A toy brand wants a walking robot for children from four years, made for it under contract and sold boxed in ordinary toy shops. It should look like an armoured hero in yellow, walk across a hard floor by itself, swing its arms, flash blue lights in face and chest, and play sounds. One hand is a claw that turns while the robot walks and that a child can open to hold something light. The other hand carries a blaster with a lit tip. A press on the figure starts the next walk. Children will also pose the arms and turn the head, and these should stay as set.

The toy will be grabbed by a leg or by the claw while it runs, leaned on, and pushed along by its feet. None of this may damage it. Parents will change the cells often and sometimes put one in the wrong way round.

| Target | Value |
|---|---|
| Volume | 100,000 a year |
| Factory cost, without cells | at most 9 US dollars |
| Height; width with arms down and hands forward or inward | at most 280 mm; 230 mm |
| Mass with cells | at most 520 g |
| Supply | four AA cells (IEC LR6), 6 V, about 3 W |
| Running time on one set | 3 h |
| Walking speed, fresh cells | at least 35 mm/s |
| Load in the claw | 20 g |
| Stands facing up or down a slope, any arm pose | 8° |
| Arm raised forward; head turned each way | at least 75°; 25° |
| Leg or claw held while running | no damage |
| Pressed down; both feet pushed forward or back | 100 N; 50 N in all |
| Safety | EN 71-1, EN 62115: cells reached only with a tool, the cover's fastener stays on it |
| One cell reversed | no heating |

**Design reasoning**

**What a child's hand does to it**

I plan for about 460 g with cells, so the floor carries 4.5 N. Walking loads are small, and hands set the sizes. Three cases matter: one leg held while the motor runs, 100 N pressed down that may land on one foot, and 50 N pushing both feet the same way. At 3 W and 6 V the cells give 0.5 A, or 1.5 Ah over three hours.

**Walking without falling over**

A real step lifts one foot. The feet are 53 mm wide with centres 62 mm apart, so each inner edge is 31 − 26.5 = 4.5 mm from the midline. With one foot up, the centre of mass lies outside the other, and the robot tips unless it sways. Swaying needs another mechanism, which the price doesn't allow. So both feet stay down and shuffle on wheels that roll only forward. The foot that pushes back locks, and the other rolls ahead.

Each leg hangs on a strut that pivots at the hip. A crank pin of 3 mm throw runs in its slot 20 mm above, and the ankle is 67 mm below. The strut rocks asin(3/20) = 8.6° each way. One crank turn moves the robot 4 × 67 × 3/20 = 40 mm.

With a rigid ankle the sole would tilt with the leg, and wheels 45 mm apart would differ in height by 45 × sin 8.6° = 6.7 mm. A second strut, 12 mm behind the first, completes a parallelogram and keeps the sole level.

**Standing on wheels**

The soles skim the floor at 0.8 mm. The heel lands after a rock of about 2.6° and the toe after 2.2°. From then on the robot can tip only over the sole's edges, 83 mm apart, and not over the wheels. The price of this is that it walks only on hard, flat floors.

**One motor for legs and arms**

A motor for each leg would need sensors to keep them opposed. One 130-size motor drives one crankshaft instead. Its end flats lie on the same side, so the two cranks can only be pressed on 180° apart. A fork at the top of each strut, 51 mm above the hip, moves a hollow rocker in the shoulder. The arm swings 10° each way, against the leg of its side.

The train is 24/8 × 32/10 × 35/10 × 36/10 = 121:1. From 9,000 rpm that gives 74 rpm and about 50 mm/s. The motor's 1.4 mN m becomes 0.17 N m, or about 0.10 N m if each of the four meshes passes 88%. Walking needs an estimated 0.015 N m.

Stalled, the motor could put about 0.3 N m on the crankshaft. That is 0.3/0.009 = 33 N on one tooth of the last pinion, close to what acetal bears at module 0.5. So the last wheel drives through a spring-loaded dog clutch. With 15 N on ramps at 4.1 mm mean radius and friction of 0.15, it gives 15 × tan(40° + 8.5°) × 4.1 = 70 N mm. Friction of the sliding wheel raises this to an estimated 0.11 N m. One held leg then sees 110/3 = 37 N at its crank pin in mid-stroke, and more near the ends of the stroke, where the crank comes to dead centre.

The clutch can't help when both feet are pushed one way, because opposed cranks nearly cancel the torque. Each strut then takes 25 × 67 = 1,675 N mm at the hip. There it is 15 mm wide and 3 mm thick, less the bore, and sees 15 MPa, where ABS yields near 40.

The 3 mm hip rod leaves its bearing 23.8 mm from the midline, and the foot stands at 31 mm. With 100 N on one foot it sees 100 × 7.2/2.65 = 272 MPa, or 453 if only the outer tyres, 4.8 mm further out, carry it. It must be hardened to class 8.8, which yields at 640 MPa. A 2 mm rod would see over 1,500 MPa.

**A claw that turns at the end of a posable arm**

Driving the claw from the main motor would need a shaft through shoulder and elbow, where the wires run. A small 60 rpm gearmotor in the forearm is simpler. A 20 g load 20 mm off the axis needs 4 N mm, and the motor is rated at 20. Four springy acetal prongs slip at an estimated 40 N mm when the claw is held. The claw's 13 mm hub runs in the forearm's nose and in a bulkhead, so little side load reaches the motor. Two springs shut the jaws.

**Joints that stay where they are put**

Detents would give fixed steps and wear. Instead neck, shoulders and elbows each squeeze a bought 12 × 1.5 mm O-ring into a 1.15 mm gap, 23% of its cord. A 40 g arm held out 80 mm needs 0.03 N m, and the joint slips at an estimated 0.3. All five joints use the same ring, and all are hollow for the wires.

**Shells for a nine-dollar toy**

At 100,000 a year injection moulding is the only process that gives this relief at this price. ABS serves for shells and struts: it is cheap, tough and coloured right through. Walls are 1.6 mm with 1° of draft. Bores for neck, arms and claw lie on the partings, so the main shells need few slides. The torso back needs them for its door slots. Twenty-seven tapping screws in moulded bosses close the shells and the gearbox. Snap fits would save them, but they could spring open in a fall.

Gears, cranks, rockers, wheels and pawls are acetal, which runs greased on steel without bushes. The clutch ring is nylon, so that acetal doesn't rub on acetal in the clutch. Rods are steel, knurled where they are pressed in. The crankshaft has a headed collar. Battery contacts are stamped from 0.3 mm spring steel and nickel-plated.

**Cells, children and parents**

The four cells lie side by side in the back. A tapping screw in plastic would strip after many changes, so the door has an M2.5 screw that runs in a trapped steel nut. The screw's 1.8 mm waist sits in a threaded hole, which keeps it on the door. Two heat-staked lips hold the nut.

Ribs stand beside each plus tongue, so that only a cell's pip reaches it and a reversed cell makes no contact. A slide switch, a resettable fuse that holds 0.75 A and a series diode follow.

The contact tongues are still too stiff. In 0.3 mm strip each is pressed back 1.07 mm by the longest cell, at 14.7 N/mm. That makes 16 N and about 1,600 MPa, and the tongue would stay bent. Before release the strip must come down to 0.2 mm, which gives 4.3 N and about 1,000 MPa. The model doesn't have the thinner strip yet. A reversed cell of full length stands on the ribs and presses the opposite tongue back 2.1 mm. Even thin strip then sees about 2,200 MPa, so the tongues must also become longer.

**Wires**

Stranded pairs run through the neck and through the shoulders and elbows to the eye lamps, claw motor, button and blaster lamp. The legs carry none. The board's sockets differ in pitch or poles where a wrong plug would do harm. Leads to the back shell have slack, so they can be plugged in while it lies open.

**Building and opening it**

Gearbox, struts, feet and legs make a chassis. The front shell lies on its face as the nest. Lens and board go in, then the chassis, whose two pegs enter sockets. Each arm's ball drops into its fork, and the arm swings down into its bearings. The head follows, and six screws hold the back on. Parents open only the battery door. The crest, the ears and the blaster are glued and can't be replaced singly.

**Check against the brief**

- Volume: met, moulded, stamped and bought parts suit it.
- Cost: not costed. Quotes must show at most 9 dollars before release. One walking motor, no sensors, ABS shells and a shared friction ring serve it.
- Height: met, 250 mm of 280. Width: met, about 200 mm with hands turned in and below 210 with them straight ahead, of 230. Turned outward, the hands reach further.
- Mass: met by estimate, 462 g of 520.
- Supply: met, four AA cells, 6 V, about 3 W.
- Three hours: to be tested. Alkaline cells give barely 1.5 Ah at 0.5 A, so the mean draw must be measured and brought below that.
- Speed: to be tested. The calculation gives about 50 mm/s, or 41 if a whole ratchet tooth, 3.4 mm, is lost in each 20 mm step.
- Claw load: the drive has torque enough. The grip is to be tested.
- Lights, sounds and start: to be tested. Five blue lamps, a speaker and a forearm button are in the model. The board's chips aren't yet.
- Slope: missed facing down, where the wheels let it roll away. Before release each front wheel needs a light friction brake that drags at its tread with more than 4.5 × sin 8° / 2 = 0.31 N. The model doesn't have this brake yet. Tests with it must show that the robot stays put facing down 8°, still walks and still runs for three hours. Tipping is to be tested: I estimate 10.6° leaning backward and 13.5° forward.
- Posing: met. The arm rises 90° on its shaft, which is 80° at the rear end of the swing against 75° asked, and the head turns 30° against 25°. The friction that holds them is to be tested.
- Held leg or claw: to be tested. The main clutch may slip anywhere from 0.09 to 0.14 N m as friction varies.
- Press and push: to be tested. Rod and strut have margin. The cranks have still to be worked out for the push, 1,675/20 = 84 N each, and for a leg held near dead centre.
- Safety standards: to be tested. The tool-only door and captive screw are built in.
- Reversed cell: to be tested on real cells.

design.py (build123d, millimetres) builds the pieces and their assembly, and ends with product, the parts list, where each made piece names the folder of its shop programs. Its other words: bodies: what moves as one, the first standing still; joins: how the copies of a body hold; joints: a tree, each at 0 in the pose drawn; stops: copies that meet at the end of a range; loops: pins that close a linkage; couples: gears, screws, belts and cables; followers: pushed along until they touch; rolls: how it runs on the floor; springs: their two ends; cables: drawn only; order: each copy with the way it comes from, and how far; show: about six seconds of the product at work; along: threaded on before the wire is fixed; yearly: how many are made in a year; spec: the ratings, loads, sizes and flows of such a product; drives: what moves each axis; tools: tool points with their payload; balances: it walks, flies, swims or balances. Part 1 of 3:

FILE: design.py
"""Walking toy robot with lights: one motor rocks the legs and arms, a second rolls the claw."""

import math
from bisect import bisect
from functools import cache
from itertools import accumulate

from build123d import *


# Every half shell is drawn with its parting on Z = 0 and its outside toward +Z.
# Torso, head and upper arms part front from back (X across, Y up); all else parts left from right (X forward, Y up).
WALL = 1.6
DRAFT = 1.0
RIB = 1.4
RIB_DRAFT = 0.6
FAR = 60  # beyond the outside of any shell

# Axes
HIP_Z = 99
STRUT_LENGTH = 67
ANKLE_Z = HIP_Z - STRUT_LENGTH
LEVEL_BACK = 12  # the levelling strut stands this far behind the drive strut
CRANK_RISE, CRANK_THROW, CRANK_PIN_D = 20, 3, 4
LEG_X, FOOT_X = 35, 31
SHOULDER_X, SHOULDER_Z, SHOULDER_DIP = 68, 181, 20
ELBOW_OUT, ELBOW_DOWN, ELBOW_LEAN = 25, 30.5, 32  # from the shoulder: along its axis, below it, and the lean from square to it
FOREARM_DROP = 14.5
NECK_Z, HEAD_Z = 196, 220.5
ARM_POSE = {"left": -6, "right": 1}  # raised from hanging
ELBOW_POSE = {"left": -24, "right": -15}
CLAW_POSE = -2
ARM_RANGE, ELBOW_SWING, NECK_SWING, JAW_SWING = (-20, 90), 30, 30, 25

# Sculpted bodies. Rows: place along the body, its two edges, its height in the one and the other half, fullness (2 is an ellipse).
# Ends: depth, and how strongly width and height close (1 is a dome).
CHEST = dict(rows=[(119, -34, 34, 24, 26, 2.7), (130, -34.5, 34.5, 25.5, 28, 2.7), (141, -36, 36, 29.5, 29, 3), (152, -37.5, 37.5, 34.5, 30, 3.6),
                   (165, -38.5, 38.5, 37.5, 30, 4.4), (173, -38.5, 38.5, 37, 30, 4.7), (195.6, -38, 38, 35, 29, 4.8)], start=(3.6, 0.15, 0.2, 0.7), end=(17, 0.36, 0.85))
PELVIS = dict(rows=[(86, -23.5, 23.5, 19.5, 27, 5), (104, -28, 28, 21, 28, 5), (113, -30, 30, 21, 28, 4), (124, -30, 30, 20, 27, 2.8)], start=(5, 0.12, 0.12))
ARMOUR = dict(rows=[(-44, 4, 26, 15, 15, 2.2), (-38, -1.5, 32, 18, 18, 2.2), (-34, -8.5, 35, 20, 20, 2.2), (-28, -15.5, 37, 21.5, 21.5, 2.2), (-17, -22.5, 36, 23, 23, 2.2),
                    (-7, -26.5, 34.5, 24, 24, 2.1), (0, -29.5, 33.5, 24, 24, 2.1)], end=(2.6, 0.03, 0.04))
UPPER_ARM = dict(rows=[(0.1, -14.3, 14, 14, 14, 2), (7, -15, 15.5, 15, 15, 2), (14, -15.5, 18, 16, 16, 2), (23, -13, 18.5, 16, 16, 2), (43.5, -9, 17.5, 15, 15, 2)],
                 start=(2.4, 0.02, 0.02), end=(13, 0.7, 0.9))
HAND = dict(rows=[(26, -14, 14, 13, 13, 2.1), (38, -16.5, 16.5, 15.5, 15.5, 2.3), (47, -16.5, 16.8, 16, 16, 2.7), (66, -16, 16, 13.5, 13.5, 3)], end=(12, 0.2, 0.7))
THIGH = dict(rows=[(-66, -16, 15, 10.5, 16.5, 3), (-51, -18, 18, 12, 17.2, 2.8), (-37, -19, 21, 12.8, 17.2, 2.5), (-23, -20.5, 22.5, 12.8, 17, 2.5), (-15, -21, 21, 12.3, 13, 2.6),
                   (-8, -20.5, 19.5, 11.5, 9.5, 2.6), (16.5, -18.5, 17.5, 10.3, 6, 2.6)], end=(17, 0.9, 0.45))
CALF = dict(rows=[(-67, -23, 2, 10, 18, 2.4), (-52, -26.5, 5, 12, 22.5, 2.4), (-40, -26.5, 5, 12, 22.5, 2.4), (-16, -25, 3, 11, 21, 2.4)], end=(17, 0.8, 0.8))
CALF_PAD = dict(rows=[(-67, -16, 12, 19, 19, 2.6), (-44, -16.5, 12.5, 19.5, 19.5, 2.6), (-19, -16, 12, 19, 19, 2.6)], start=(20, 0.7, 0.3), end=(22, 0.7, 0.3))
SOLE_Z = 0.8  # heel and toe skim the floor, and catch the robot when it rocks on its wheels
SOLE_TOP = 7.7
FOOT_HEEL, FOOT_TOE, FOOT_HALF, FOOT_TOP, FOOT_FULL = -42, 44, 26.5, 35, 4
FOOT = dict(rows=[(6, FOOT_HEEL, FOOT_TOE, FOOT_HALF, FOOT_HALF, FOOT_FULL), (11, FOOT_HEEL, FOOT_TOE, FOOT_HALF, FOOT_HALF, FOOT_FULL),
                  (FOOT_TOP, FOOT_HEEL, FOOT_TOE, FOOT_HALF, FOOT_HALF, 3.4)], end=(21, 0.4, 0.5))

# Torso outside; outlines are of the left side, as (x, z)
HUMP_X, HUMP_Z, HUMP_R = 21, 177.5, 22
HUMP_OVAL = (20, 197, 6, 1.3)
UPPER_WINDOW = [(15.2, 181), (30.2, 181), (29.7, 189), (15.2, 189)]
LOWER_WINDOW = [(4.8, 166), (32.3, 166), (33.3, 175), (7.8, 175)]
WINDOW_FRAME, LENS_FOOT = 1.9, 164.3
RIB_PLATE = [(7, 163), (7, 142), (13, 142), (14.5, 147), (21.5, 147), (25.5, 142), (31, 142), (31.3, 149), (35, 149), (35.5, 163)]
BREASTBONE = [(6, 133.5), (8, 137), (8.3, 161.5), (2.3, 163.5), (5.5, 177.5), (9, 179), (9, 193.5)]
CHEST_PLATES = [[(4.2, 152), (4.8, 162)], [(0.4, 166.5), (3.6, 174.5)], [(5, 178), (5.5, 182.5)], [(7.5, 184.5), (7.5, 186.5)]]
CHEST_OVAL, CHEST_SEAM = (19, 155, 10, 3.6), [(27, 154.5), (37, 154.5), (37, 155.5), (27, 155.5)]
BELT, BELT_SLOT = (121.5, 130), [(15, 123.5), (30, 123.5), (30, 127.5), (15, 127.5)]
BUCKLE, BUCKLE_SLOTS = [(11, 121), (11.5, 130.5), (7, 133)], [[(8.5, 122.5), (8.5, 124.8)], [(8.5, 127), (9, 130)]]
APRON = [(9, 91.5), (8.5, 104), (12, 112), (13, 120)]
APRON_PLATES = [[(7, 110.5), (10, 118)], [(6.5, 106.8), (6.5, 108.6)], [(6.3, 103.1), (6.3, 104.9)], [(6, 99.4), (6, 101.2)], [(4.5, 93.5), (4.5, 97.3)]]
HIP_PLATE = [(13.5, 90.5), (19.5, 90.5), (24.5, 104), (27, 117), (22, 115.5), (16.5, 111.5), (13, 105)]
ROSETTE_AT, ROSETTE_D, ROSETTE_SPOKES = (18.8, 104), 9.6, 6
BADGE = [(15, 92), (17.5, 92), (17.5, 94), (20, 95.5), (17.5, 96), (17.5, 97.8), (15, 97.8)]
FLASH = [(56, 198), (59, 203), (60.5, 212), (40.5, 212), (40.5, 202), (47, 202.6), (52, 201)]
FLASH_RIM = [(41.5, 200.8), (47, 201.4), (51.5, 199.9), (56.2, 196.5), (56.2, 195.2), (51, 198.9), (47, 200.3), (41.5, 199.7)]
WING = [(61, 194.5), (69, 194), (75.5, 212), (63, 212), (61.5, 202)]
DISC_AT, DISC_D = (47, 185.6), 14
STUDS, STUD_D = [(61.6, 189.6), (57, 178), (51.7, 164)], 4.6  # flat-topped relief
PACK_HALF, PACK_Z, PACK_BACK = 32.5, (119.5, 191.5), 45  # the battery pack's housing

# Head
HEAD_R, COLLAR_D = 25.2, 18
VISOR, BEZEL = [(16, -11.3), (18, 10.3)], 1.4
MOUTH_Y, MOUTH_HALF = (-14.8, -17, -19.2), 6
EAR_D, EAR_TIP = 26, 30.5
CREST_HALF, CREST_R, CREST_FRONT, CREST_BASE, CREST_LEAN = 7.5, 29.5, 21, 15.3, 22
LOUVRES, GRILLE_FRAME = [(15.8, 4), (17.5, 3), (19.2, 2), (20.9, 1)], [(5.2, 15.9), (0.6, 23)]  # (height, half width); (across, height)

# Arms
ROOT_D, ROOT_IN, ROOT_TIP = 31, -4, 12.5
BICEPS_RIDGES = [(13.5, 4.8), (20.5, 5.6), (27.5, 5.3), (34.5, 3.7)]  # height above the elbow, centre outward
ELBOW_D, ELBOW_DEPTH = 29, 30
CLAW_ARM = [(0, 13.5), (12, 14.6), (16.5, 14.8), (17, 14.45), (17.5, 14.9), (20, 15), (20.6, 14.5), (34, 14), (42, 13), (45, 11)]  # (forward, radius)
SLEEVE_SEAM, SEAM_WIDTH, SEAM_DEPTH = (20.3, 41), 0.8, 0.35
FIST_ARM = [(0, 13.5), (12, 14.4), (21.5, 14.7), (26, 17.2), (28.5, 17.6), (29.5, 16.9), (30.5, 17.9), (33, 17.9), (37, 13.5)]
FINGERS, FINGER_R, FINGER_D = [(-10.8, 55), (-3.6, 56.5), (3.6, 57.5), (10.8, 56.8)], 14.3, 8.2  # (height, centre forward)
KNUCKLE_R, KNUCKLE_RISE, KNUCKLE_WAY, FINGER_CREASES = 4.6, 1.1, 62, (8, 12)  # the creases lie so far ahead of each finger's centre
BARREL_Y, MUZZLE, TIP_LENGTH, TIP_D = 16.5, 82, 22, 9.5

# Legs and feet
HIP_BOSS_D, HIP_BOSS_TOP, HIP_CAP_D = 19, 13, 16
KNEE_AT, KNEE_SIZE = (22.5, -26.5), (12, 18.5)
KNEE_RIDGES, KNEE_RIDGE_R = [(-15.5, 23.2), (-21, 24.6), (-26.5, 24.8), (-32, 24.2), (-37.5, 23.1)], (11.2, 13.8)  # (height, crest forward); radius in each half
CALF_AT, CALF_SIZE, CALF_RIDGES = (-2, -43), (9.5, 17), (-33, -39.5, -46, -52.5)
LEG_HEM = [(-40, -56), (-6, -62.6), (4, -62.6), (9, -59), (11, -55), (40, -52.5)]
INSTEP_BASE, INSTEP_TOP = (26, 3, 39.5, 18), (39.5, 13, 24, 9.5)  # height, rear, front, half width
TOE_BARS = [(11.5, 12), (18, 16.5), (24.5, 12.5)]  # height, reach

# Claw: X forward along the forearm, Y across
JAW_PIVOT, JAW_HALF, JAW_GAP = (55, 6), 9.6, 7.6
JAW_HEEL = [(60.5, 2), (58.5, 2), (57, 2.8), (53, 2.8), (51.8, 6.5), (48, 6.5)]
JAW_ARCS = [[(48, 6.5), (50.8, 14.5), (56, 19.3)], [(56, 19.3), (63.5, 18.7), (71, 16.8)], [(71, 16.8), (78.8, 9.4), (84.6, 1.6)]]  # the outside
JAW_PALM = [[(81, 0.6), (77, 6.8), (71, 11.3)], [(71, 11.3), (64, 9.1), (60.5, 2)]]
JAW_POCKET = [(51.9, -1), (52.1, 11), (53.2, 15), (56.5, 17), (70, 14.8), (77, 8), (83.4, -1)]
JAW_SLOTS, JAW_SLOT_WIDTH = (-4.8, 0, 4.8), 1.8
JAW_SPRING_AT, JAW_COIL = (50, 7.2), (3.4, 0.4)
TONGUE, CLAW_NECK = (53, 66), (3.5, 5.2)  # the neck's half width and half height
HUB_D, HUB_END, HUB_FLANGES = 13, 47, (34.9, 41.4)  # the hub runs in the forearm's nose and in a bulkhead
CLAW_MOTOR_X, BUTTON_X, BUTTON_D, BUTTON_FOOT = 33, 34, 6.5, 10.4
# The claw's slip clutch, measured from the motor's face: four springy prongs, each lifted 0.4 by 1.5 N, slip out of the hub's notches at 0.04 N m
PRONGS, PRONG_Z, PRONG_R, PRONG_WIDTH = 4, (1, 2.4, 9.6, 11.6), (3.4, 4.4), 2.8  # Z: the disc's back, root, ridge and tip
PRONG_RIDGE, NOTCHES, NOTCHED_R = [(4.3, 1.05), (5.1, 0.25)], 12, 4.7
# The button's tact switch is soldered to a board that lies on the bulkhead
BUTTON_BOARD, BUTTON_BOARD_Y, BUTTON_BOARD_THICK, BUTTON_WIRES = (-6.2, 5.4, -5, 5), 7.9, 0.8, [(-4.2, 1.8), (-4.2, -1.8)]
WIRE_D, WIRE_GRIP = 0.9, (CLAW_MOTOR_X - 21, 8.5)  # a slot in the motor's rear rib clamps the button's two wires
TACT_Y, TACT_HEIGHT, TACT_TRAVEL = BUTTON_BOARD_Y + BUTTON_BOARD_THICK, 3.5, 0.25

# Blaster, in the left forearm
GRIP_AT, GRIP_RAKE, GRIP_DEPTH, GRIP_LONG, GRIP_HALF = (54.5, 2), 25, 8, 5.5, 3.7
BLASTER_PEGS, BLASTER_LED_X = [(28, 11), (76.5, 4)], 74

# Fastenings: tapping screws of 2.6 in the shells and of 2 for the electrics
BOSS_D, PILOT_D, CLEAR_D, WELL_D, WELL_BOSS_D, WELL_FLOOR, REGISTER = 5.5, 2.1, 2.8, 5.4, 8.2, 2, 1
SMALL_BOSS_D, SMALL_PILOT_D, PEG_D, PRESS, GLUE = 4.4, 1.6, 2.6, 0.03, 0.06
TORSO_SCREWS = [(x * way, z) for x, z in ((13.5, 90.2), (52, 160.5), (62, 200)) for way in (1, -1)]
HEAD_SCREWS = [(0, 16.5), (0, -16)]
ARM_SCREWS = [(9.5, 27), (-6.5, 14)]  # from the elbow
CLAW_ARM_SCREWS, FIST_SCREWS = [(4, -18), (23, -24)], [(4, -18), (41, -19)]
LEG_SCREWS, LEG_PEG = [(13.6, -49.5), (-19.5, -42)], (11.2, -2)
FOOT_SCREWS, LUG_HALF = [(32, 24), (-12, 21.5)], 1.2

# Swivels of neck, shoulders and elbows: a flanged spigot draws a 12 x 1.5 O-ring against the wall
SPIGOT_D, SPIGOT_BORE, SPIGOT_PLAY, FLANGE_D, RING_CORD, RING_GAP = 12, 6, 0.25, 16.5, 1.5, 1.15
SWIVEL_WALL, ARM_FLANGE, NECK_FLANGE, LEAD_IN = 2.8, 3.4, 2.4, 0.4
NECK_WALL, ELBOW_WALL, ROOT_WALL = SWIVEL_WALL, SWIVEL_WALL + 0.15, ROOT_IN + SWIVEL_WALL + 0.2  # where each wall ends inside
TAB_R, TAB_FLANK, TAB_SLOPE = 11.5, 7.8, 30  # the flange's stop tab: its reach, its flanks' distance from the axis, and their angle

# Gear train, from the crankshaft up to the motor; places are from the hip
MODULE, BACKLASH, SHIFT = 0.5, 0.08, 0.35
CROWN_BACK, SECOND_BACK, THIRD_BACK, OUTPUT_BACK = -4, 0.2, 3.1, 6.8
PINION_TEETH, MOTOR_TEETH, CROWN_TEETH, SECOND_TEETH, THIRD_TEETH, OUTPUT_TEETH = 10, 8, 24, 32, 35, 36
THIRD_WAY, SECOND_WAY, CROWN_WAY = 45, 145, 60  # the direction in which each shaft lies from the one before
SHAFT_D, ROD_D, RUN, END_PLAY = 2, 3, 0.15, 0.4
CASE_HALF, CASE_MOTOR_HALF, SEAT_FROM = 15, 9.4, 20.5  # the rods bear in the outer ends of their bosses
CASE = [(-17.5, -3.9), (12, -3.9), (12, 15), (20, 25), (20, 55), (-12, 55), (-12, 10), (-17.5, 5)]
CASE_SCREWS = [(4.5, 6.5), (-6.6, 48.8), (14.6, 39)]
CASE_SPIGOTS = [(12, 6), (20, 46)]
PINION_FROM, PINION_LENGTH, MOTOR_REACH, MOTOR_LENGTH = 4.6, 4, 9.5, 25
CLUTCH_Z, CLUTCH_D, CLUTCH_TEETH, CLUTCH_SPRING, CLUTCH_COIL = 10.8, 11.4, 6, (-8, OUTPUT_BACK), (4.4, 0.6)
# Greased, acetal on nylon, under 15 N: the clutch slips at 0.11 N m (0.09 to 0.14 for friction of 0.1 to 0.2), and has 1.1 of room to let go
DOG_HEIGHT, DOG_FLANK, DOG_R = 0.7, 50, (3.2, 5)
SHAFT_COLLAR, RING_SEAT_D, RING_THICK = (4.8, 0.9), 3.5, 2.1  # the clutch ring is pressed home on a step of its own
FLAT, FLAT_FROM = 1, 17.6  # both ends of the crankshaft have a flat on the same side: the cranks go on only opposed
GATE_R, GATE_D, GATE_DIMPLE = 5, 0.8, (2.2, 0.3)  # the crown and each spur wheel are gated at three sunk points on their backs
STRUT_X, STRUT_THICK, STRUT_PEGS, STRUT_CLAMP = 25.5, 3, [(0, -24), (0, -46)], (0, -56)
STRUT_EDGE = [(3.8, -STRUT_LENGTH), (4.7, -56), (7.5, -4), (7.5, 4), (6.3, CRANK_RISE - 4), (6.3, CRANK_RISE + 6)]
SHIN, SHIN_RAMP = 1.4, (-18, -8)  # below the hip the drive strut is so much thicker on its outer side
BEVEL_FROM, BEVEL_ANGLE, BEVEL_SPAN = 3.3, 18, (7, CRANK_RISE + 8)  # above it, its outer edges are bevelled to swing clear of the pelvis's wall
ROCKER_RISE, BALL_D, BALL_NECK, LEVER_HALF = 51, 3.8, 2.8, 4.5
FORK_HALF, FORK_TOP = 5, ROCKER_RISE + 3.6  # the drive strut ends in a fork, in which the rocker's ball rides up by 1.2
ROCKER_RIBS, JOURNAL_D, ROCKER_BORE = (-21.5, -7.8), 10, 6.8
ROCKER_WEBS = [(8.1, 0), (0, 7.4), (-8.1, 6.8)]  # they tie the two ribs into a box: (place across, clear height)
HIP_ROD, LEVEL_ROD, CRANKSHAFT, GEAR_SHAFT, ANKLE_PIN, AXLE, JAW_PIN, KNURL = 97, 54, 44, 26, 20, 22, 18, 4.5

# Feet
AXLES, WHEEL_D, SEAT_D, WHEEL_HALF, RATCHET_HALF = (22, -23), 14, 10, 8, 2
RATCHET_TEETH, RATCHET_ROOT, RATCHET_TIP, PAWL_FROM = 13, 5.2, 6.2, (-10, 6.6)
PAWL_STOP, PAWL_LIFT = (3, 6.5, 3.5, 4.9), 19.8  # a rib over each pawl keeps it from falling over
PAWL_REST = (1.9, 3, -2.35, -1.25)  # and one under it, clear of the stretched tyres, holds it up until the wheel comes in from below
SIDE_BARS, SIDE_BAR_TOP = [25 - 13 * k for k in range(5)], 17.5

# Electrics: the bay takes four IEC LR6 (AA) cells, 14.5 x 50.5 at most
CELL_PITCH, CELL_LENGTH, BAY_Z, BAY_FLOOR, DOOR_IN = 14.8, 50.3, (121.9, 179.6), PACK_BACK - 18.2, PACK_BACK - 1.8
BAY_HALF, CELL_DEPTH, CELL_PLACES = 2 * CELL_PITCH + 0.3, BAY_FLOOR + 7.2, (1.5, 0.5, -0.5, -1.5)  # in pitches; the first has its plus pole up
BRIDGES, TERMINALS = [(-1, 0), (1, 0), (0, 1)], [(1.5, 1), (-1.5, 1)]  # (pitches, lower or upper end)
DOOR_SCREW, DOOR_TABS, DOOR_SLIDE, DOOR_TAB_HALF = (0, 184.2), (-CELL_PITCH, CELL_PITCH), 2, 2.3
# The door's captive M2.5 screw: its waist runs in the door's threaded hole, its thread in a trapped nut
DOOR_SCREW_D, DOOR_PITCH, DOOR_SCREW_LENGTH, DOOR_THREAD, DOOR_WAIST, NUT_FLATS, NUT_THICK = 2.5, 0.45, 8, 3, 1.8, 5, 2
NUT_SEAT = PACK_BACK - DOOR_SCREW_LENGTH + DOOR_THREAD
NUT_BACK = NUT_SEAT - NUT_THICK
NUT_HORN, NUT_LIP, LIP_GAP = 1.3, 1, 3.4  # two horns of the nut's boss are heat-staked down to lips over its corners
STRIP, CONTACT_HEIGHT, CONTACT_SEAT, TONGUE_RADIUS = 0.3, 16.3, 0.8, 1.2
LEG_HALF, LEG_LENGTH, LEG_SLOT = 2.8, 10.3, 1.05  # each contact's leg goes through the floor, and its barb springs out 0.6 behind it
# Lanced tongues; free: degrees of preload. A cell's tongue presses with 1.4 N on a cell of 49.2 and with 4.3 N on one of 50.5
CELL_TONGUE = dict(root=3.4, way=1, width=5, gap=1, angle=21, length=7.3, free=7)
BARB = dict(root=CONTACT_HEIGHT + 8.3, way=-1, width=2, gap=0.6, angle=12, length=6.3, free=0)
PLUS_GUARD = (3.4, 5.2, 3.95)  # two ribs stand higher than each plus tongue: only a cell's pip reaches it, so a reversed cell makes no contact
SWITCH_AT, SWITCH_HOLES, SWITCH_DEPTH, SWITCH_TRAVEL = (18.5, 185.7), 15, PACK_BACK - 4.2, 3
SPEAKER_Z, SPEAKER_D, SPEAKER_DEPTH = 105.5, 27, 24.5
BOARD, BOARD_SCREWS, BOARD_DEPTH, BOARD_THICK = [(-27, 153.5), (27, 153.5), (27, 183), (-27, 183)], [(-9, 179), (9, 179)], 24, 1.6
CHEST_LEDS, EYE_LEDS, LED_PITCH = [(-21.5, 170.5), (21.5, 170.5)], [(-10, 0), (10, 0)], 2.54
EYE_BOARD, EYE_DEPTH = [(4.5, -20), (16, -9), (16, 9), (4.5, 20.5)], 5
# Sockets behind the board, each of another kind so that no plug fits the supply's or the button's but its own: (place, poles, pitch, hole).
# The arms' plugs measure 5.6 (claw), 5.3 (button) and 6.4 (blaster) over their corners, and pass the rockers' bore.
SOCKETS = {"supply": ((-15.8, 179.3), 2, 2.5, 1), "motor": ((15, 162.5), 2, 2, 0.75), "speaker": ((-17, 162.5), 3, 2, 0.75),  # JST XH, PH, PH
           "claw": ((-23, 180), 2, 1.5, 0.73), "eyes": ((16, 180), 3, 1.5, 0.73),  # JST ZH
           "button": ((-21.5, 157), 2, 1.25, 0.5), "blaster": ((23, 180), 3, 1.25, 0.5)}  # Molex PicoBlade
EYE_SOCKET, SOCKET_HEIGHT = ((8, -7), 2, 2, 0.75), 6  # JST PH


def sin(angle):
    return math.sin(math.radians(angle))


def cos(angle):
    return math.cos(math.radians(angle))


def tan(angle):
    return math.tan(math.radians(angle))


def polar(radius, angle, centre=(0, 0)):
    return (centre[0] + radius * cos(angle), centre[1] + radius * sin(angle))


def flipped(points):
    return [(-x, y) for x, y in reversed(points)]


def across(points):
    """A symmetric outline from its one side."""
    return [*points, *flipped(points)]


def pair(points):
    return [points, flipped(points)]


def rect(x0, x1, y0, y1):
    return [(x0, y0), (x1, y0), (x1, y1), (x0, y1)]


def slab(points, z0, z1, draft=0, r=0, grow=0):
    """An outline, with corners of radius r and grown all round, that narrows by its draft from z0 to z1."""
    turn = sum(a[0] * b[1] - a[1] * b[0] for a, b in zip(points, [*points[1:], points[0]]))
    points, way = list(points if turn > 0 else reversed(points)), math.copysign(1, z1 - z0)
    with BuildPart() as part:
        with BuildSketch(Plane.XY.offset(z0 * way)) as sketch:
            Polygon(*points, align=None)
            if grow:
                offset(amount=grow, kind=Kind.INTERSECTION)
            if r:
                fillet(sketch.vertices(), r)
        extrude(amount=abs(z1 - z0), taper=draft)
    return part.part if way > 0 else part.part.mirror(Plane.XY)


def rod(a, b, d, d_end=None):
    """A cylinder or cone from point a to point b."""
    way = Vector(b) - Vector(a)
    plane = Plane(a, x_dir=(0, 0, -1) if abs(way.Z) < 1e-6 else (1, 0, 0), z_dir=way)
    if d_end is None or abs(d_end - d) < 1e-6:
        return Solid.make_cylinder(d / 2, way.length, plane)
    return Solid.make_cone(d / 2, d_end / 2, way.length, plane)


def post(at, z0, z1, d, draft=0):
    """A round post along Z, d across at z0, that widens by its draft toward z1."""
    return rod((*at, z0), (*at, z1), d, d + 2 * abs(z1 - z0) * tan(draft))


def tube(at, z0, z1, d, bore, grips=None):
    """A boss with its free end at z0. Its bore has draft, but for the part beyond grips that holds a pin."""
    if grips is None:
        return post(at, z0, z1, d, RIB_DRAFT).cut(post(at, z0, z1, bore, -RIB_DRAFT))
    return post(at, z0, z1, d, RIB_DRAFT).cut(post(at, z0, z1, bore)).cut(post(at, grips, z0 - 1, bore + 0.06, RIB_DRAFT))


def rib(x0, x1, y0, y1, z0, z1=FAR):
    """A rib of this outline at its free edge z0, thicker toward its root z1."""
    more = abs(z1 - z0) * tan(RIB_DRAFT)
    return slab(rect(x0 - more, x1 + more, y0 - more, y1 + more), z1, z0, RIB_DRAFT)


def oval(at, size, z0=-1, z1=FAR):
    with BuildPart() as part:
        with BuildSketch(Plane((*at, z0))):
            Ellipse(*size)
        extrude(amount=z1 - z0)
    return part.part


def ball(at, r):
    return Solid.make_sphere(r, Plane(at))


def turned(*runs):
    """A body of revolution about X. Each run is a point (x, radius), or a list of three for an arc."""
    with BuildPart() as part:
        with BuildSketch(Plane((0, 0, 0), (1, 0, 0), (0, 1, 0))):
            with BuildLine():
                ends = [(r[0], r[-1]) if isinstance(r, list) else (r, r) for r in runs]
                for run, (_, last), (first, _) in zip(runs, ends, [*ends[1:], ends[0]]):
                    if isinstance(run, list):
                        ThreePointArc(*run)
                    if math.dist(last, first) > 1e-6:
                        Line(last, first)
            make_face()
        revolve(axis=Axis.X)
    return part.part


UPRIGHT = Rot(0, 0, 90)  # lays a turned body's axis along Y
ON_Z = Rot(0, -90, 0)  # lays it along Z
LENGTHWISE = Rot(0, 0, -90)  # lays a sculpted body along X


def ridge(r, width):
    """A disc about X with a round rim: what stands out of a shell is a ridge that fades at both ends."""
    edge = width / 2
    return turned((-edge * 1.3, 0), [(-edge, r - edge * 0.8), (0, r), (edge, r - edge * 0.8)], (edge * 1.3, 0))


def union(*bodies):
    with BuildPart() as part:
        for body in bodies:
            add(body)
    return part.part


def relief(body, *outlines):
    """What lies of a body within some outlines."""
    with BuildPart() as part:
        add([slab(o, -1, FAR) if isinstance(o, list) else o for o in outlines])
        add(body, mode=Mode.INTERSECT)
    return part.part


def below():
    """All on the far side of the parting."""
    return slab(rect(-300, 300, -300, 300), -FAR, 0)


def section(s, a0, a1, top, full, base, slope, tilt):
    """One arch of a sculpted body. It leans in by slope and along the body by tilt: the draft."""
    mid, half, high, spans = (a0 + a1) / 2, (a1 - a0) / 2, top - base, 16
    lean = min(slope * high, 0.6 * half)
    turns = [k * math.pi / 400 for k in range(401)]
    rise = [math.sin(t) ** (2 / full) if 0 < k < 400 else 0 for k, t in enumerate(turns)]
    fine = [(mid + (half - lean * r) * math.copysign(abs(math.cos(t)) ** (2 / full), math.cos(t)), base + high * r) for t, r in zip(turns, rise)]
    run = [0, *accumulate(math.dist(a, b) for a, b in zip(fine, fine[1:]))]
    spots = [(bisect(run, at := run[-1] * k / spans) - 1, at) for k in range(1, spans)]
    flat = [fine[0], *([p + (q - p) * (at - run[i]) / (run[i + 1] - run[i]) for p, q in zip(fine[i], fine[i + 1])] for i, at in spots), fine[-1]]
    points = [Vector(a, s + tilt * z, z) for a, z in flat]
    ways = [Vector(-lean, way * high * tilt, way * high).normalized() * (run[-1] / spans) for way in (1, -1)]
    return Wire([Edge.make_spline(points, ways, parameters=list(range(spans + 1)), scale=False), Edge.make_line(points[-1], points[0])])


def closing(row, depth, wide, high, least=0.0):
    """Rows that round an end off; from a least fraction on, the rounding leaves an edge."""
    s, a0, a1, top, full = row
    mid, half = (a0 + a1) / 2, (a1 - a0) / 2
    return [(s + depth * (1 - math.sqrt(1 - f * f) / math.sqrt(1 - least * least)), mid - half * f ** wide, mid + half * f ** wide, top * f ** high, full)
            for f in (0.14, 0.2, 0.3, 0.4, 0.5, 0.6, 0.7, 0.8, 0.87, 0.93, 0.97, 0.99, 1) if f >= least]


def even(rows):
    """Rows at even steps, on curves that pass through the given ones and never overshoot them."""
    steps = [math.hypot(b[0] - a[0], max(abs(v - u) for u, v in zip(a[1:4], b[1:4]))) for a, b in zip(rows, rows[1:])]
    rates = [[(v - u) / h for u, v in zip(a, b)] for a, b, h in zip(rows, rows[1:], steps)]
    slopes = [rates[0], *([2 * p * q / (p + q) if p * q > 0 else 0 for p, q in zip(a, b)] for a, b in zip(rates, rates[1:])), rates[-1]]
    out, count = [], min(max(round(sum(steps) / 2.5), 24), 40)
    for i in range(count):
        s, k = i * sum(steps) / (count - 1), 0
        while k < len(steps) - 1 and s > steps[k]:
            s, k = s - steps[k], k + 1
        t, h = s / steps[k], steps[k]
        out.append([(1 + 2 * t) * (1 - t) ** 2 * a + t * (1 - t) ** 2 * h * p + t * t * (3 - 2 * t) * b + t * t * (t - 1) * h * q
                    for a, b, p, q in zip(rows[k], rows[k + 1], slopes[k], slopes[k + 1])])
    return out


def sculpt(form, half, wall=0.0):
    """One half (0 or 1) of a sculpted body along Y, running a little past its parting. With a wall, the room in it; with a negative one, a raised skin."""
    rows = [(*r[:3], r[3 + half], r[5]) for r in form["rows"]]
    near = [(rows[max(k - 1, 0)], rows[min(k + 1, len(rows) - 1)]) for k in range(len(rows))]
    rows = [(r[0], *(r[i] + way * wall * math.hypot(1, (b[i] - a[i]) / (b[0] - a[0])) for i, way in ((1, 1), (2, -1), (3, -1))), r[4]) for r, (a, b) in zip(rows, near)]
    for way, how in ((1, form.get("start")), (-1, form.get("end"))):
        first, *rest = rows[::way]
        first = (first[0] + way * (wall if how else -abs(wall) / 2), *first[1:])
        rows = ((closing(first, way * max(how[0] - wall, 0.7), *how[1:]) if how else [first]) + rest)[::way]
    rows = even(rows)
    near = [(rows[max(k - 1, 0)], rows[min(k + 1, len(rows) - 1)]) for k in range(len(rows))]
    steep = [min(math.hypot(1, max(abs(b[1] - a[1]), abs(b[2] - a[2])) / (b[0] - a[0])), 2) for a, b in near]
    tilts = [tan(DRAFT) * (1 - 2 * (r[0] - rows[0][0]) / (rows[-1][0] - rows[0][0])) for r in rows]
    return Solid.make_loft([section(*r, -1.2 - 0.2 * wall, tan(DRAFT) * k, t) for r, k, t in zip(rows, steep, tilts)])


def crown_of(body, at):
    """The place on a body's outside over a point of the parting, with Z along its normal."""
    point, normal = max(body.find_intersection_points(Axis((*at, 0), (0, 0, 1))), key=lambda hit: hit[0].Z)
    return Plane(point, z_dir=normal).location


def both_sides(body):
    return [body, body.mirror(Plane.YZ)]


FRONT, BACK = OUTER, INNER = 0, 1
SHOULDER = Pos(SHOULDER_X, SHOULDER_Z) * Rot(0, 0, -SHOULDER_DIP)  # in the torso: X along the shoulder's axis
ELBOW = Pos(ELBOW_OUT, -ELBOW_DOWN) * Rot(0, 0, ELBOW_LEAN)  # in the upper arm: Y along the elbow's axis
FOREARM = Pos(0, -FOREARM_DROP)  # in the forearm: X along its axis
ON_CLAW_MOTOR = Pos(CLAW_MOTOR_X, 0) * Rot(0, 90, 0) * UPRIGHT  # in the claw: Z along the motor's shaft
ON_AXIS = Pos(0, BARREL_Y)  # in the left forearm: X along the barrel
GRIP = Pos(*GRIP_AT) * Rot(0, 0, -GRIP_RAKE)  # in the left forearm: Y up the blaster's grip
CRANK_AT = (0, CRANK_RISE)
THIRD_AT = polar(MODULE * (OUTPUT_TEETH + PINION_TEETH) / 2, THIRD_WAY, CRANK_AT)
SECOND_AT = polar(MODULE * (THIRD_TEETH + PINION_TEETH) / 2, SECOND_WAY, THIRD_AT)
CROWN_AT = polar(MODULE * (SECOND_TEETH + PINION_TEETH) / 2, CROWN_WAY, SECOND_AT)
MOTOR_AT = (CROWN_AT[0], CROWN_AT[1] + PINION_FROM + MOTOR_REACH)
RODS = [(0, 0), (-LEVEL_BACK, 0)]


def spot(place, *point):
    """Where a point of a placed frame lies."""
    return tuple((place * Pos(*point)).position)


def nut_bosses(places, z=0):
    return [tube(at, z, FAR, BOSS_D, PILOT_D) for at in places]


def well_bosses(places, z=0):
    return [post(at, z, FAR, WELL_BOSS_D, RIB_DRAFT) for at in places]


def registers(places):
    """The ends of the screw bosses that enter the other half and locate it."""
    return [post(at, -REGISTER, 0, BOSS_D).cut(post(at, -2, 1, PILOT_D)) for at in places]


def wells(places, seat=REGISTER + WELL_FLOOR, register=True):
    """A screw's well down to its seat, its hole, and the counterbore for the other half's boss."""
    start = [(seat - 9, 0), (seat - 9, BOSS_D / 2 + 0.1), (REGISTER, BOSS_D / 2 + 0.1), (REGISTER, CLEAR_D / 2)] if register else [(seat - 9, 0), (seat - 9, CLEAR_D / 2)]
    well = turned(*start, (seat, CLEAR_D / 2), (seat, WELL_D / 2), (FAR, WELL_D / 2 + FAR * tan(RIB_DRAFT)), (FAR, 0))
    return [Pos(*at) * ON_Z * well for at in places]


def spigot(wall, flange=ARM_FLANGE, tabs=1):
    """A swivel's spigot along X, from the face of its own link at 0 through a wall, with its flange and, toward Y, its stop tab."""
    at, rim = wall + RING_GAP, TAB_R + 1
    flank = [(y, (TAB_FLANK - y * sin(TAB_SLOPE)) / cos(TAB_SLOPE)) for y in (TAB_R, 5)]
    with BuildPart() as part:
        with BuildSketch(Plane.YZ.offset(-2)):
            Circle(FLANGE_D / 2)
            with PolarLocations(0, tabs):
                Polygon(*flank, *[(y, -z) for y, z in reversed(flank)], align=None)
        extrude(amount=at + flange + 3)
        add(turned((-1, 0), (-1, SPIGOT_D / 2), (at - 0.04, SPIGOT_D / 2), (at + 0.2, rim), (at + flange - 0.4, rim), (at + flange, 0)), mode=Mode.INTERSECT)
    return part.part


def lead_in(wall):
    """Chamfers on the bore and the parting edge of a swivel's wall, which ends at X = wall: they ride up on the O-ring as the shell is shut."""
    r, foot, over = (SPIGOT_D + SPIGOT_PLAY) / 2, wall - LEAD_IN, 0.3
    with BuildPart() as part:
        with BuildSketch(Plane.XZ):
            Polygon((foot, -1), (foot, 0), (wall + over, 2.5 * (LEAD_IN + over)), (wall + over, -1), align=None)
        extrude(amount=SPIGOT_D / 2 + RING_CORD, both=True)
        add(turned((foot - over, 0), (foot - over, r - over), (wall + over, r + LEAD_IN + over), (wall + over, 0)))
    return part.part


def stop(top, y0, y1, z0, turn):
    """A rib beside a spigot, up to X = top, whose face meets the tab's flank when the tab has turned so far from Y toward Z."""
    return rib(-SWIVEL_WALL / 2, top, y0, y1, z0, 30).cut(Rot(turn + 90 - TAB_SLOPE, 0, 0) * slab(rect(-9, 9, -FAR, TAB_FLANK), -FAR, FAR))


# Outer bodies: with wall = 0 the skin, with a wall the room inside it


def armour(half, wall=0.0):
    return SHOULDER * LENGTHWISE * sculpt(ARMOUR, half, wall)


@cache
def torso_body(half, wall=0.0):
    with BuildPart() as body:
        add(sculpt(CHEST, half, wall))
        add(sculpt(PELVIS, half, wall))
        add(both_sides(armour(half, wall)))
        add([ball((x, HUMP_Z, 0), HUMP_R - wall) for x in (HUMP_X, -HUMP_X)])
        if half == BACK:
            add(slab(rect(-PACK_HALF, PACK_HALF, *PACK_Z), 3 - wall, PACK_BACK - wall, DRAFT, 5 - wall, -wall))
    return body.part


def rosette():
    """A wheel in relief, about Z."""
    with BuildPart() as part:
        add(ON_Z * turned((-1, 0), (-1, ROSETTE_D / 2 + 0.9), (1.6, ROSETTE_D / 2 - 0.6), (1.6, 0)))
        with BuildSketch(Plane.XY.offset(1.6)):
            Circle(ROSETTE_D / 2 - 1.3)
            Circle(2, mode=Mode.SUBTRACT)
            with PolarLocations(2.8, ROSETTE_SPOKES):
                Rectangle(2.4, 0.9, mode=Mode.SUBTRACT)
        extrude(amount=-0.4, mode=Mode.SUBTRACT)
    return part.part


def torso_skin(half):
    with BuildPart() as skin:
        add(torso_body(half))
        add(rod((0, NECK_Z - 2, 0), (0, NECK_Z, 0), COLLAR_D + 1))
        belt = slab(rect(-FAR, FAR, *BELT), -1, FAR).cut(*[slab(o, -2, FAR) for o in pair(BELT_SLOT) if half == FRONT])
        plates = [slab(o, -1, FAR).cut(slab(seam, -2, FAR)) for o, seam in zip(pair(RIB_PLATE), pair(CHEST_SEAM))]
        add(relief(sculpt(CHEST, half, -0.9), belt, *(plates if half == FRONT else [])))
        add(both_sides(relief(armour(half, -0.9), FLASH, FLASH_RIM, WING, *[post(at, 0, FAR, STUD_D) for at in STUDS if half == FRONT])))
        if half == FRONT:
            add(both_sides(relief(ball((HUMP_X, HUMP_Z, 0), HUMP_R + 0.5), oval(HUMP_OVAL[:2], HUMP_OVAL[2:], 1))))
            frames = [slab(o, 10, FAR, r=2, grow=WINDOW_FRAME) for w in (UPPER_WINDOW, LOWER_WINDOW) for o in pair(w)]
            add(relief(sculpt(CHEST, half, -1.1), *frames))
            buckle = slab(across(BUCKLE), 10, FAR).cut(*[slab(across(o), 0, FAR) for o in BUCKLE_SLOTS])
            x, z, *size = CHEST_OVAL
            add(relief(sculpt(CHEST, half, -1.6), across(BREASTBONE), buckle, oval((x, z), size), oval((-x, z), size)))
            add(relief(sculpt(CHEST, half, -2.3), *[across(o) for o in CHEST_PLATES]))
            add(relief(sculpt(PELVIS, half, -0.8), across(APRON), *[slab(o, 5, FAR, r=1.5) for o in pair(HIP_PLATE)]))
            add(relief(sculpt(PELVIS, half, -1.6), *[across(o) for o in APRON_PLATES], *pair(BADGE)))
            add(both_sides(crown_of(sculpt(PELVIS, half), ROSETTE_AT) * rosette()))
            r = DISC_D / 2
            dish = turned((-2.6, 0), (-2.6, r + 2), (1.5, r), (1.5, r - 0.6), (0.4, 3.2), (1.5, 2.6), (1.8, 0))
            add(both_sides(crown_of(armour(half), DISC_AT) * ON_Z * dish))
    return skin.part


def head_body(wall=0.0):
    r, collar, base = HEAD_R - wall, COLLAR_D / 2 - wall, NECK_Z - HEAD_Z + wall
    return UPRIGHT * turned((base, 0), (base + collar * tan(DRAFT), collar), [(-math.sqrt(r * r - collar * collar), collar), (0, r), (r, 0)])


def upper_arm_body(half, wall=0.0):
    r, tip = ROOT_D / 2 - wall, ROOT_TIP - wall
    root = turned((ROOT_IN + wall, 0), (ROOT_IN + wall + r * tan(2), r), [(1, r), (1 + (tip - 1) * 0.7, r * 0.64), (tip, 0)])
    return union(ELBOW * sculpt(UPPER_ARM, half, wall), root)


def upper_arm_skin(half):
    return union(upper_arm_body(half), [ELBOW * Pos(out, up) * UPRIGHT * ridge(14.5, 5.5) for up, out in BICEPS_RIDGES])


def forearm_body(profile, wall=0.0):
    """The elbow's bowl and the round forearm that runs forward from it."""
    r, deep = ELBOW_D / 2 - wall, ELBOW_DEPTH - wall
    bowl = turned([(-deep, 0), (-deep + r * 0.3, r * 0.75), (-deep + r + 1, r + 0.7)], (-wall - r * tan(2), r - 0.5), (-wall, 0))
    last = profile[-1][0] - wall
    sleeve = turned((0.5 + wall, 0), *[(min(max(x, 1 + wall), last - 0.5), radius - wall) for x, radius in profile], (last, 0))
    return union(UPRIGHT * bowl, FOREARM * sleeve)


def fist_body(wall=0.0):
    return union(forearm_body(FIST_ARM, wall), FOREARM * LENGTHWISE * sculpt(HAND, 0, wall),
                 *[FOREARM * Pos(x, y) * UPRIGHT * ridge(FINGER_R - wall, FINGER_D - 2.3 * wall) for y, x in FINGERS])


def leg_body(half, wall=0.0):
    with BuildPart() as body:
        add(sculpt(THIGH, half, wall))
        add(sculpt(CALF, half, wall))
        if half == OUTER:
            add(sculpt(CALF_PAD, half, wall))
            add(post((0, 0), HIP_BOSS_TOP - wall, 4 - wall, HIP_BOSS_D - 2 * wall, 20))
    return body.part


def leg_hem():
    return slab([*LEG_HEM, (40, -80), (-40, -80)], -6, 26, DRAFT)


def leg_skin(half):
    with BuildPart() as skin:
        add(leg_body(half))
        add(relief(sculpt(THIGH, half, -0.9), oval(KNEE_AT, KNEE_SIZE)))
        add([Pos(x - KNEE_RIDGE_R[half], y) * UPRIGHT * ridge(KNEE_RIDGE_R[half], 4) for y, x in KNEE_RIDGES])
        if half == OUTER:
            add(relief(sculpt(CALF_PAD, half, -0.9), oval(CALF_AT, CALF_SIZE)))
            pad = sculpt(CALF_PAD, half)
            add([Pos(CALF_AT[0], y, crown_of(pad, (CALF_AT[0], y)).position.Z - 9.2) * UPRIGHT * ridge(11, 3.2) for y in CALF_RIDGES])
        add(leg_hem(), mode=Mode.SUBTRACT)
    return skin.part


def foot_body(wall=0.0):
    with BuildPart() as instep:
        for (z, rear, front, half), sink in ((INSTEP_BASE, 2 * wall), (INSTEP_TOP, wall)):
            with BuildSketch(Plane((0, z - wall, 0), (1, 0, 0), (0, 1, tan(DRAFT)))):
                Polygon((rear + wall, 2), (rear + wall + 1, sink - half), (front - sink * 1.3 - 2, sink - half), (front - sink * 1.3, 2), align=None)
        loft(ruled=True)
    return union(sculpt(FOOT, 0, wall), instep.part)


def foot_hem():
    return slab(rect(-FAR, FAR, -10, SOLE_TOP + 0.35), -6, 30, RIB_DRAFT)


def foot_skin():
    with BuildPart() as skin:
        add(foot_body())
        add(Pos(FOOT_TOE - 14.4, 15.5) * ON_Z * ridge(17, 8.4))
        add(relief(sculpt(FOOT, 0, -0.9), slab([(30, 9.5), (FAR, 9.5), (FAR, 27.5), (30, 27.5)], -1, 9.5, 3)))
        toe = sculpt(FOOT, 0)
        for y, reach in TOE_BARS:
            a, b = (max(p.X for p, _ in toe.find_intersection_points(Axis((0, y, z), (1, 0, 0)))) for z in (0, reach))
            add(Plane((a + 0.3, y, 0), (b - a - 0.5, 0, reach), (reach, 0, a - b + 0.5)).location * turned((-2, 0), (-2, 2.2), [(reach, 1.7), (reach + 1.1, 1.2), (reach + 1.6, 0)]))
        add(foot_hem(), mode=Mode.SUBTRACT)
    return skin.part


# Torso


def windows(grow=0.0):
    return [slab(o, 18, 45, DRAFT, 1 + grow, grow + 0.25) for w in (UPPER_WINDOW, LOWER_WINDOW) for o in pair(w)]


def torso_notches(half):
    """Openings in the rim: neck, arms, and the slots for the struts."""
    arm = SHOULDER * rod((ROOT_IN, 0, 0), (3, 0, 0), ROOT_D + 1)
    reach = 9.4 if half == FRONT else LEVEL_BACK + 5.8
    slot = slab(rect(STRUT_X - 5.5, 34, 91, 109), -3, reach, DRAFT)
    return [rod((0, NECK_Z - 5, 0), (0, NECK_Z + 2, 0), SPIGOT_D + SPIGOT_PLAY), *both_sides(arm), *both_sides(slot)]


def neck_lead_in():
    return Pos(0, NECK_Z) * LENGTHWISE * lead_in(NECK_WALL)


def torso_ribs():
    """What both halves carry inside: the neck's seat and stops, and the rockers' bearings."""
    neck = Pos(0, NECK_Z - NECK_WALL) * LENGTHWISE * stop(RING_GAP + NECK_FLANGE, 6.4, 8.8, 0, NECK_SWING)
    journal = rod((-30, 0, 0), (0, 0, 0), JOURNAL_D + SPIGOT_PLAY)
    reach = ROCKER_WEBS[0][0] + RIB / 2
    webs = [rib(*ROCKER_RIBS, y - RIB / 2, y + RIB / 2, z, 30) for y, z in ROCKER_WEBS]
    bearings = SHOULDER * union([rib(s - RIB / 2, s + RIB / 2, -reach - 0.4, reach + 0.4, 0, 30).cut(journal) for s in ROCKER_RIBS], webs)
    ties = [rib(x - 1.8, x + 1.8, 86.5, z - 2, 0, 30) for x, z in TORSO_SCREWS[:2]]
    return [rib(-FLANGE_D / 2, FLANGE_D / 2, NECK_Z - NECK_WALL, NECK_Z, 0, 30), *both_sides(neck), *both_sides(bearings), *ties]

def make_torso_front():
    with BuildPart() as room:
        add(torso_body(FRONT, WALL))
        add(torso_ribs() + nut_bosses(TORSO_SCREWS), mode=Mode.SUBTRACT)
        add([tube((0, HIP_Z + y), x + 0.05, FAR, 8, 5.2) for x, y in CASE_SPIGOTS], mode=Mode.SUBTRACT)  # sockets for the gearbox
        add([tube(at, BOARD_DEPTH, FAR, SMALL_BOSS_D, SMALL_PILOT_D) for at in BOARD_SCREWS], mode=Mode.SUBTRACT)
        add(post((0, BOARD[0][1] + 1.5), BOARD_DEPTH, FAR, 2.4, RIB_DRAFT), mode=Mode.SUBTRACT)
    with BuildPart() as part:
        add(torso_skin(FRONT))
        add(room.part, mode=Mode.SUBTRACT)
        add(below(), mode=Mode.SUBTRACT)
        add(torso_notches(FRONT), mode=Mode.SUBTRACT)
        add(neck_lead_in(), mode=Mode.SUBTRACT)
        add(windows(), mode=Mode.SUBTRACT)
        add(registers(TORSO_SCREWS))
    return part.part


def door_outline(slide=0.0):
    return across([(BAY_HALF - 0.2, BAY_Z[0] + 0.2), (BAY_HALF - 0.2, BAY_Z[1] + 0.6 + slide), (4.5, BAY_Z[1] + 0.6 + slide), (3.5, DOOR_SCREW[1] + 3 + slide)])


def door_slots():
    return [slab(rect(x - DOOR_TAB_HALF - 0.2, x + DOOR_TAB_HALF + 0.2, PACK_Z[0] - 25, BAY_Z[0] + 0.5), DOOR_IN - WALL - 0.2, DOOR_IN + 0.1) for x in DOOR_TABS]


def bay_rib(x0, x1, end, near, far):
    """A rib up from the bay's floor, between near and far from its lower (0) or upper (1) wall."""
    return rib(*sorted((x0, x1)), *sorted(BAY_Z[end] + (1 - 2 * end) * v for v in (near, far)), DOOR_IN - 2, BAY_FLOOR - 1)


def leg_slots():
    return [slab(rect(k * CELL_PITCH - LEG_HALF - 0.1, k * CELL_PITCH + LEG_HALF + 0.1, *sorted(BAY_Z[end] + (1 - 2 * end) * (CONTACT_SEAT + v) for v in (-0.02, LEG_SLOT))),
                 BAY_FLOOR - 4, BAY_FLOOR + 0.5) for k, end in BRIDGES + TERMINALS]


def battery_bay():
    """The room for four cells. Each contact slides in between backing ribs and lips."""
    (low, high), (gap, flank, guard) = BAY_Z, PLUS_GUARD
    with BuildPart() as bay:
        add(slab(rect(-BAY_HALF - 0.2, BAY_HALF + 0.2, low - 0.2, high + 0.2), BAY_FLOOR + 0.2 / tan(RIB_DRAFT), BAY_FLOOR, RIB_DRAFT))
        for end, places in enumerate(((-2, 0, 2), (-2, -1, 1, 2))):
            for x in (k * CELL_PITCH for k in places):
                add([bay_rib(x - 0.55, x + 0.55, end, -1, 2), bay_rib(x - 2.4, x + 2.4, end, 1.3, 2.4)], mode=Mode.SUBTRACT)
            for n, x in enumerate(k * CELL_PITCH for k in CELL_PLACES):
                add(bay_rib(x - 1, x + 1, end, -1, CONTACT_SEAT - 0.22), mode=Mode.SUBTRACT)
                if n % 2 != end:
                    add([bay_rib(x + way * gap, x + way * flank, end, 1.3, CONTACT_SEAT + guard) for way in (1, -1)], mode=Mode.SUBTRACT)
        add([rib(k * CELL_PITCH - 0.7, k * CELL_PITCH + 0.7, low + 10, high - 10, BAY_FLOOR + 3, BAY_FLOOR - 1) for k in (-1, 0, 1)], mode=Mode.SUBTRACT)
        add(slab(door_outline(DOOR_SLIDE), DOOR_IN, PACK_BACK + 2, grow=0.25))
    return bay.part


def hexagon(flats, z0, z1):
    return slab([polar(flats / 2 / cos(30), 60 * k) for k in range(6)], z0, z1)


def door_nut_boss(rise):
    """It rises behind the nut on the left and right."""
    with BuildPart() as part:
        add(post(DOOR_SCREW, NUT_BACK - rise, PACK_BACK, WELL_BOSS_D - 0.4, RIB_DRAFT))
        add(Pos(*DOOR_SCREW) * slab(rect(-LIP_GAP / 2, LIP_GAP / 2, -FAR, FAR), 0, NUT_BACK - 0.4), mode=Mode.SUBTRACT)
    return part.part


def door_nut_pocket(staked):
    with BuildPart() as part:
        add(hexagon(NUT_FLATS - 2 * PRESS, NUT_BACK - NUT_HORN - 1, NUT_SEAT))
        if staked:
            add([slab(side, 0, NUT_BACK) for side in pair(rect(LIP_GAP / 2, FAR, -FAR, FAR))], mode=Mode.SUBTRACT)
    return Pos(*DOOR_SCREW) * part.part


def make_torso_back(staked=True):
    x, z = SWITCH_AT
    with BuildPart() as room:
        add(torso_body(BACK, WALL))
        add(torso_ribs() + well_bosses(TORSO_SCREWS), mode=Mode.SUBTRACT)
        add(rib(-BAY_HALF - 2.2, BAY_HALF + 2.2, BAY_Z[0] - WALL, BAY_Z[1] + WALL, BAY_FLOOR - WALL, PACK_BACK), mode=Mode.SUBTRACT)
        add(slab(door_outline(DOOR_SLIDE), DOOR_IN - WALL, PACK_BACK, grow=1.2), mode=Mode.SUBTRACT)
        add(door_nut_boss(NUT_LIP if staked else NUT_HORN), mode=Mode.SUBTRACT)
        add([rib(way * 8 - 1, way * 8 + 1, 124, 150, -CASE[5][0] + 0.05, BAY_FLOOR) for way in (1, -1)], mode=Mode.SUBTRACT)  # they hold the gearbox in its sockets
        add([tube((x + way * SWITCH_HOLES / 2, z), SWITCH_DEPTH - 2.5, FAR, 3.8, SMALL_PILOT_D) for way in (1, -1)], mode=Mode.SUBTRACT)
        add(tube((0, SPEAKER_Z), SPEAKER_DEPTH, 30, SPEAKER_D, SPEAKER_D - 3), mode=Mode.SUBTRACT)
        add([Pos(0, SPEAKER_Z) * Rot(0, 0, a) * rib(SPEAKER_D / 2 + 0.1, SPEAKER_D / 2 + 1.6, -1, 1, SPEAKER_DEPTH - 2.2, 30) for a in (20, 160, 270)], mode=Mode.SUBTRACT)
    with BuildPart() as part:
        add(torso_skin(BACK))
        add(room.part, mode=Mode.SUBTRACT)
        add(below(), mode=Mode.SUBTRACT)
        add(torso_notches(BACK), mode=Mode.SUBTRACT)
        add(neck_lead_in(), mode=Mode.SUBTRACT)
        add(wells(TORSO_SCREWS), mode=Mode.SUBTRACT)
        add(battery_bay(), mode=Mode.SUBTRACT)
        add(door_slots(), mode=Mode.SUBTRACT)
        add([post(DOOR_SCREW, NUT_SEAT - 1, PACK_BACK, CLEAR_D), door_nut_pocket(staked)], mode=Mode.SUBTRACT)
        add(leg_slots(), mode=Mode.SUBTRACT)
        add(slab(rect(x - 3.5, x + 3.5, z - 1.8, z + 1.8), PACK_BACK - 5, FAR), mode=Mode.SUBTRACT)
        for step, half in ((-2, 6.5), (-1, 9.5), (0, 10.5), (1, 9.5), (2, 6.5)):
            add(slab(rect(-half, half, SPEAKER_Z + 4 * step - 0.8, SPEAKER_Z + 4 * step + 0.8), 22, 32, r=0.7), mode=Mode.SUBTRACT)
    return part.part


def make_battery_door():
    with BuildPart() as part:
        add(slab(door_outline(), DOOR_IN, PACK_BACK, r=0.8))
        add([slab(rect(x - DOOR_TAB_HALF, x + DOOR_TAB_HALF, BAY_Z[0] - DOOR_SLIDE + 0.2, BAY_Z[0] + 2.5), DOOR_IN - WALL, DOOR_IN) for x in DOOR_TABS])
        add([slab(rect(-BAY_HALF + 3, BAY_HALF - 3, z, z + 1), DOOR_IN - 1.8, DOOR_IN) for z in (BAY_Z[0] + 13, BAY_Z[1] - 16)])
        add([slab(rect(-9, 9, z, z + 1.2), PACK_BACK - 0.1, PACK_BACK + 0.6, r=0.5) for z in range(166, 176, 3)])
        add(post(DOOR_SCREW, 0, FAR, DOOR_SCREW_D), mode=Mode.SUBTRACT)
    return part.part


def lens_lands(more=0.0):
    """Flats under the windows where the chest falls away steeply, in place of feather edges."""
    return [slab(rect(-40, 40, LOWER_WINDOW[0][1] - 1, LOWER_WINDOW[2][1] + 1), 0, 27.4 + more), slab(rect(-40, 40, UPPER_WINDOW[0][1] + 3, UPPER_WINDOW[2][1] + 1), 0, 23.4 + more)]


def make_chest_lens():
    web = across([(30, LENS_FOOT), (28, 183), (17, 183), (13.5, 176.2)])
    with BuildPart() as part:
        add(relief(sculpt(CHEST, FRONT, WALL + 0.15), slab(web, 10, FAR, r=0.8)))
        add(relief(sculpt(CHEST, FRONT, 0.2), *windows(-0.15)))
        add(sculpt(CHEST, FRONT, WALL + 1.4), mode=Mode.SUBTRACT)
        add(lens_lands(), mode=Mode.SUBTRACT)
        add(relief(sculpt(CHEST, FRONT, WALL + 0.8), *[post(at, BOARD_DEPTH, 40, 2.4, RIB_DRAFT) for at in ((-22, 177.3), (22, 177.3), (0, 166.5))]))  # the board presses on these
    return part.part


# Head


def visor_window(grow=0.0):
    return slab(across(VISOR), 7, 30, DRAFT, 2.5 + grow, grow + 0.2)


def head_notches():
    return [rod((0, -35, 0), (0, -21, 0), SPIGOT_BORE), rod((0, 22, 0), (0, 28, 0), 3.7), *both_sides(rod((22, 0, 0), (28, 0, 0), 3.7))]


def head_shell(bosses):
    with BuildPart() as room:
        add(head_body(WALL))
        add(bosses, mode=Mode.SUBTRACT)
    with BuildPart() as part:
        add(head_body())
        add(Pos(0, NECK_Z - HEAD_Z) * LENGTHWISE * spigot(NECK_WALL, NECK_FLANGE, 2))
        add(room.part, mode=Mode.SUBTRACT)
        add(below(), mode=Mode.SUBTRACT)
        add(head_notches(), mode=Mode.SUBTRACT)
    return part.part


def make_head_front():
    with BuildPart() as face:
        add(relief(head_body(-0.6), slab(rect(-MOUTH_HALF - 1, MOUTH_HALF + 1, MOUTH_Y[-1] - 1.3, MOUTH_Y[0] + 1.3), 5, FAR, r=1)))
        add(relief(head_body(-1.2), *[slab(rect(-MOUTH_HALF, MOUTH_HALF, y - 0.5, y + 0.5), 5, FAR) for y in MOUTH_Y]))
        add(relief(head_body(-0.5), slab(across(VISOR), 5, FAR, r=2.5 + BEZEL, grow=BEZEL)))
        add(head_body(0.5), mode=Mode.SUBTRACT)
    with BuildPart() as part:
        add(head_shell(nut_bosses(HEAD_SCREWS, EYE_DEPTH + BOARD_THICK)))
        add(face.part)
        add(visor_window(), mode=Mode.SUBTRACT)
    return part.part


def make_head_back():
    with BuildPart() as part:
        add(head_shell(well_bosses(HEAD_SCREWS)))
        add([post(at, 0, -EYE_DEPTH, WELL_BOSS_D, -RIB_DRAFT) for at in HEAD_SCREWS])
        add(wells(HEAD_SCREWS, WELL_FLOOR - EYE_DEPTH, False), mode=Mode.SUBTRACT)
    return part.part


def make_visor():
    with BuildPart() as part:
        add(relief(head_body(0.3), visor_window(-0.15)))
        add(relief(head_body(WALL + 0.1), slab(across([(16.6, -12.6), (18.3, 11.3)]), 5, 30, r=3.5)))
        add(head_body(WALL + 1.3), mode=Mode.SUBTRACT)
        add(relief(head_body(WALL + 0.7), *[post((x, y), EYE_DEPTH + BOARD_THICK, 30, 2, RIB_DRAFT) for x in (-8, 8) for y in (-11.2, 10)]))  # the eye board presses on these
    return part.part


def make_crest():
    foot = math.sqrt(HEAD_R ** 2 - CREST_HALF ** 2)
    face = lambda y: CREST_FRONT - (y - CREST_BASE) * tan(CREST_LEAN)
    with BuildPart() as part:
        add(turned((-CREST_HALF, 0), (-CREST_HALF, foot + 1), (-1.2, CREST_R - 0.5), [(-1.19, CREST_R - 0.5), (0, CREST_R), (1.19, CREST_R - 0.5)], (CREST_HALF, foot + 1), (CREST_HALF, 0)))
        with BuildSketch(Plane.ZY):
            Polygon((-CREST_FRONT, CREST_BASE), (CREST_FRONT, CREST_BASE), (face(32), 32), (-face(32), 32), align=None)
        extrude(amount=10, both=True, mode=Mode.INTERSECT)
        add(both_sides(rod(*[(x, y, face(y) - 0.25) for x, y in GRILLE_FRAME], 1.2)))
        for y, half in LOUVRES:
            with BuildSketch(Plane.ZY):
                Polygon((face(y) - 1, y), (face(y), y), (face(y) - 0.03, y + 1.5), (face(y) - 1.5, y + 1.5), align=None)
            extrude(amount=half, both=True)
        add(head_body(-0.03), mode=Mode.SUBTRACT)
        add(rod((0, HEAD_R - 2.5, 0), (0, HEAD_R + 1, 0), 3.6))
    return part.part
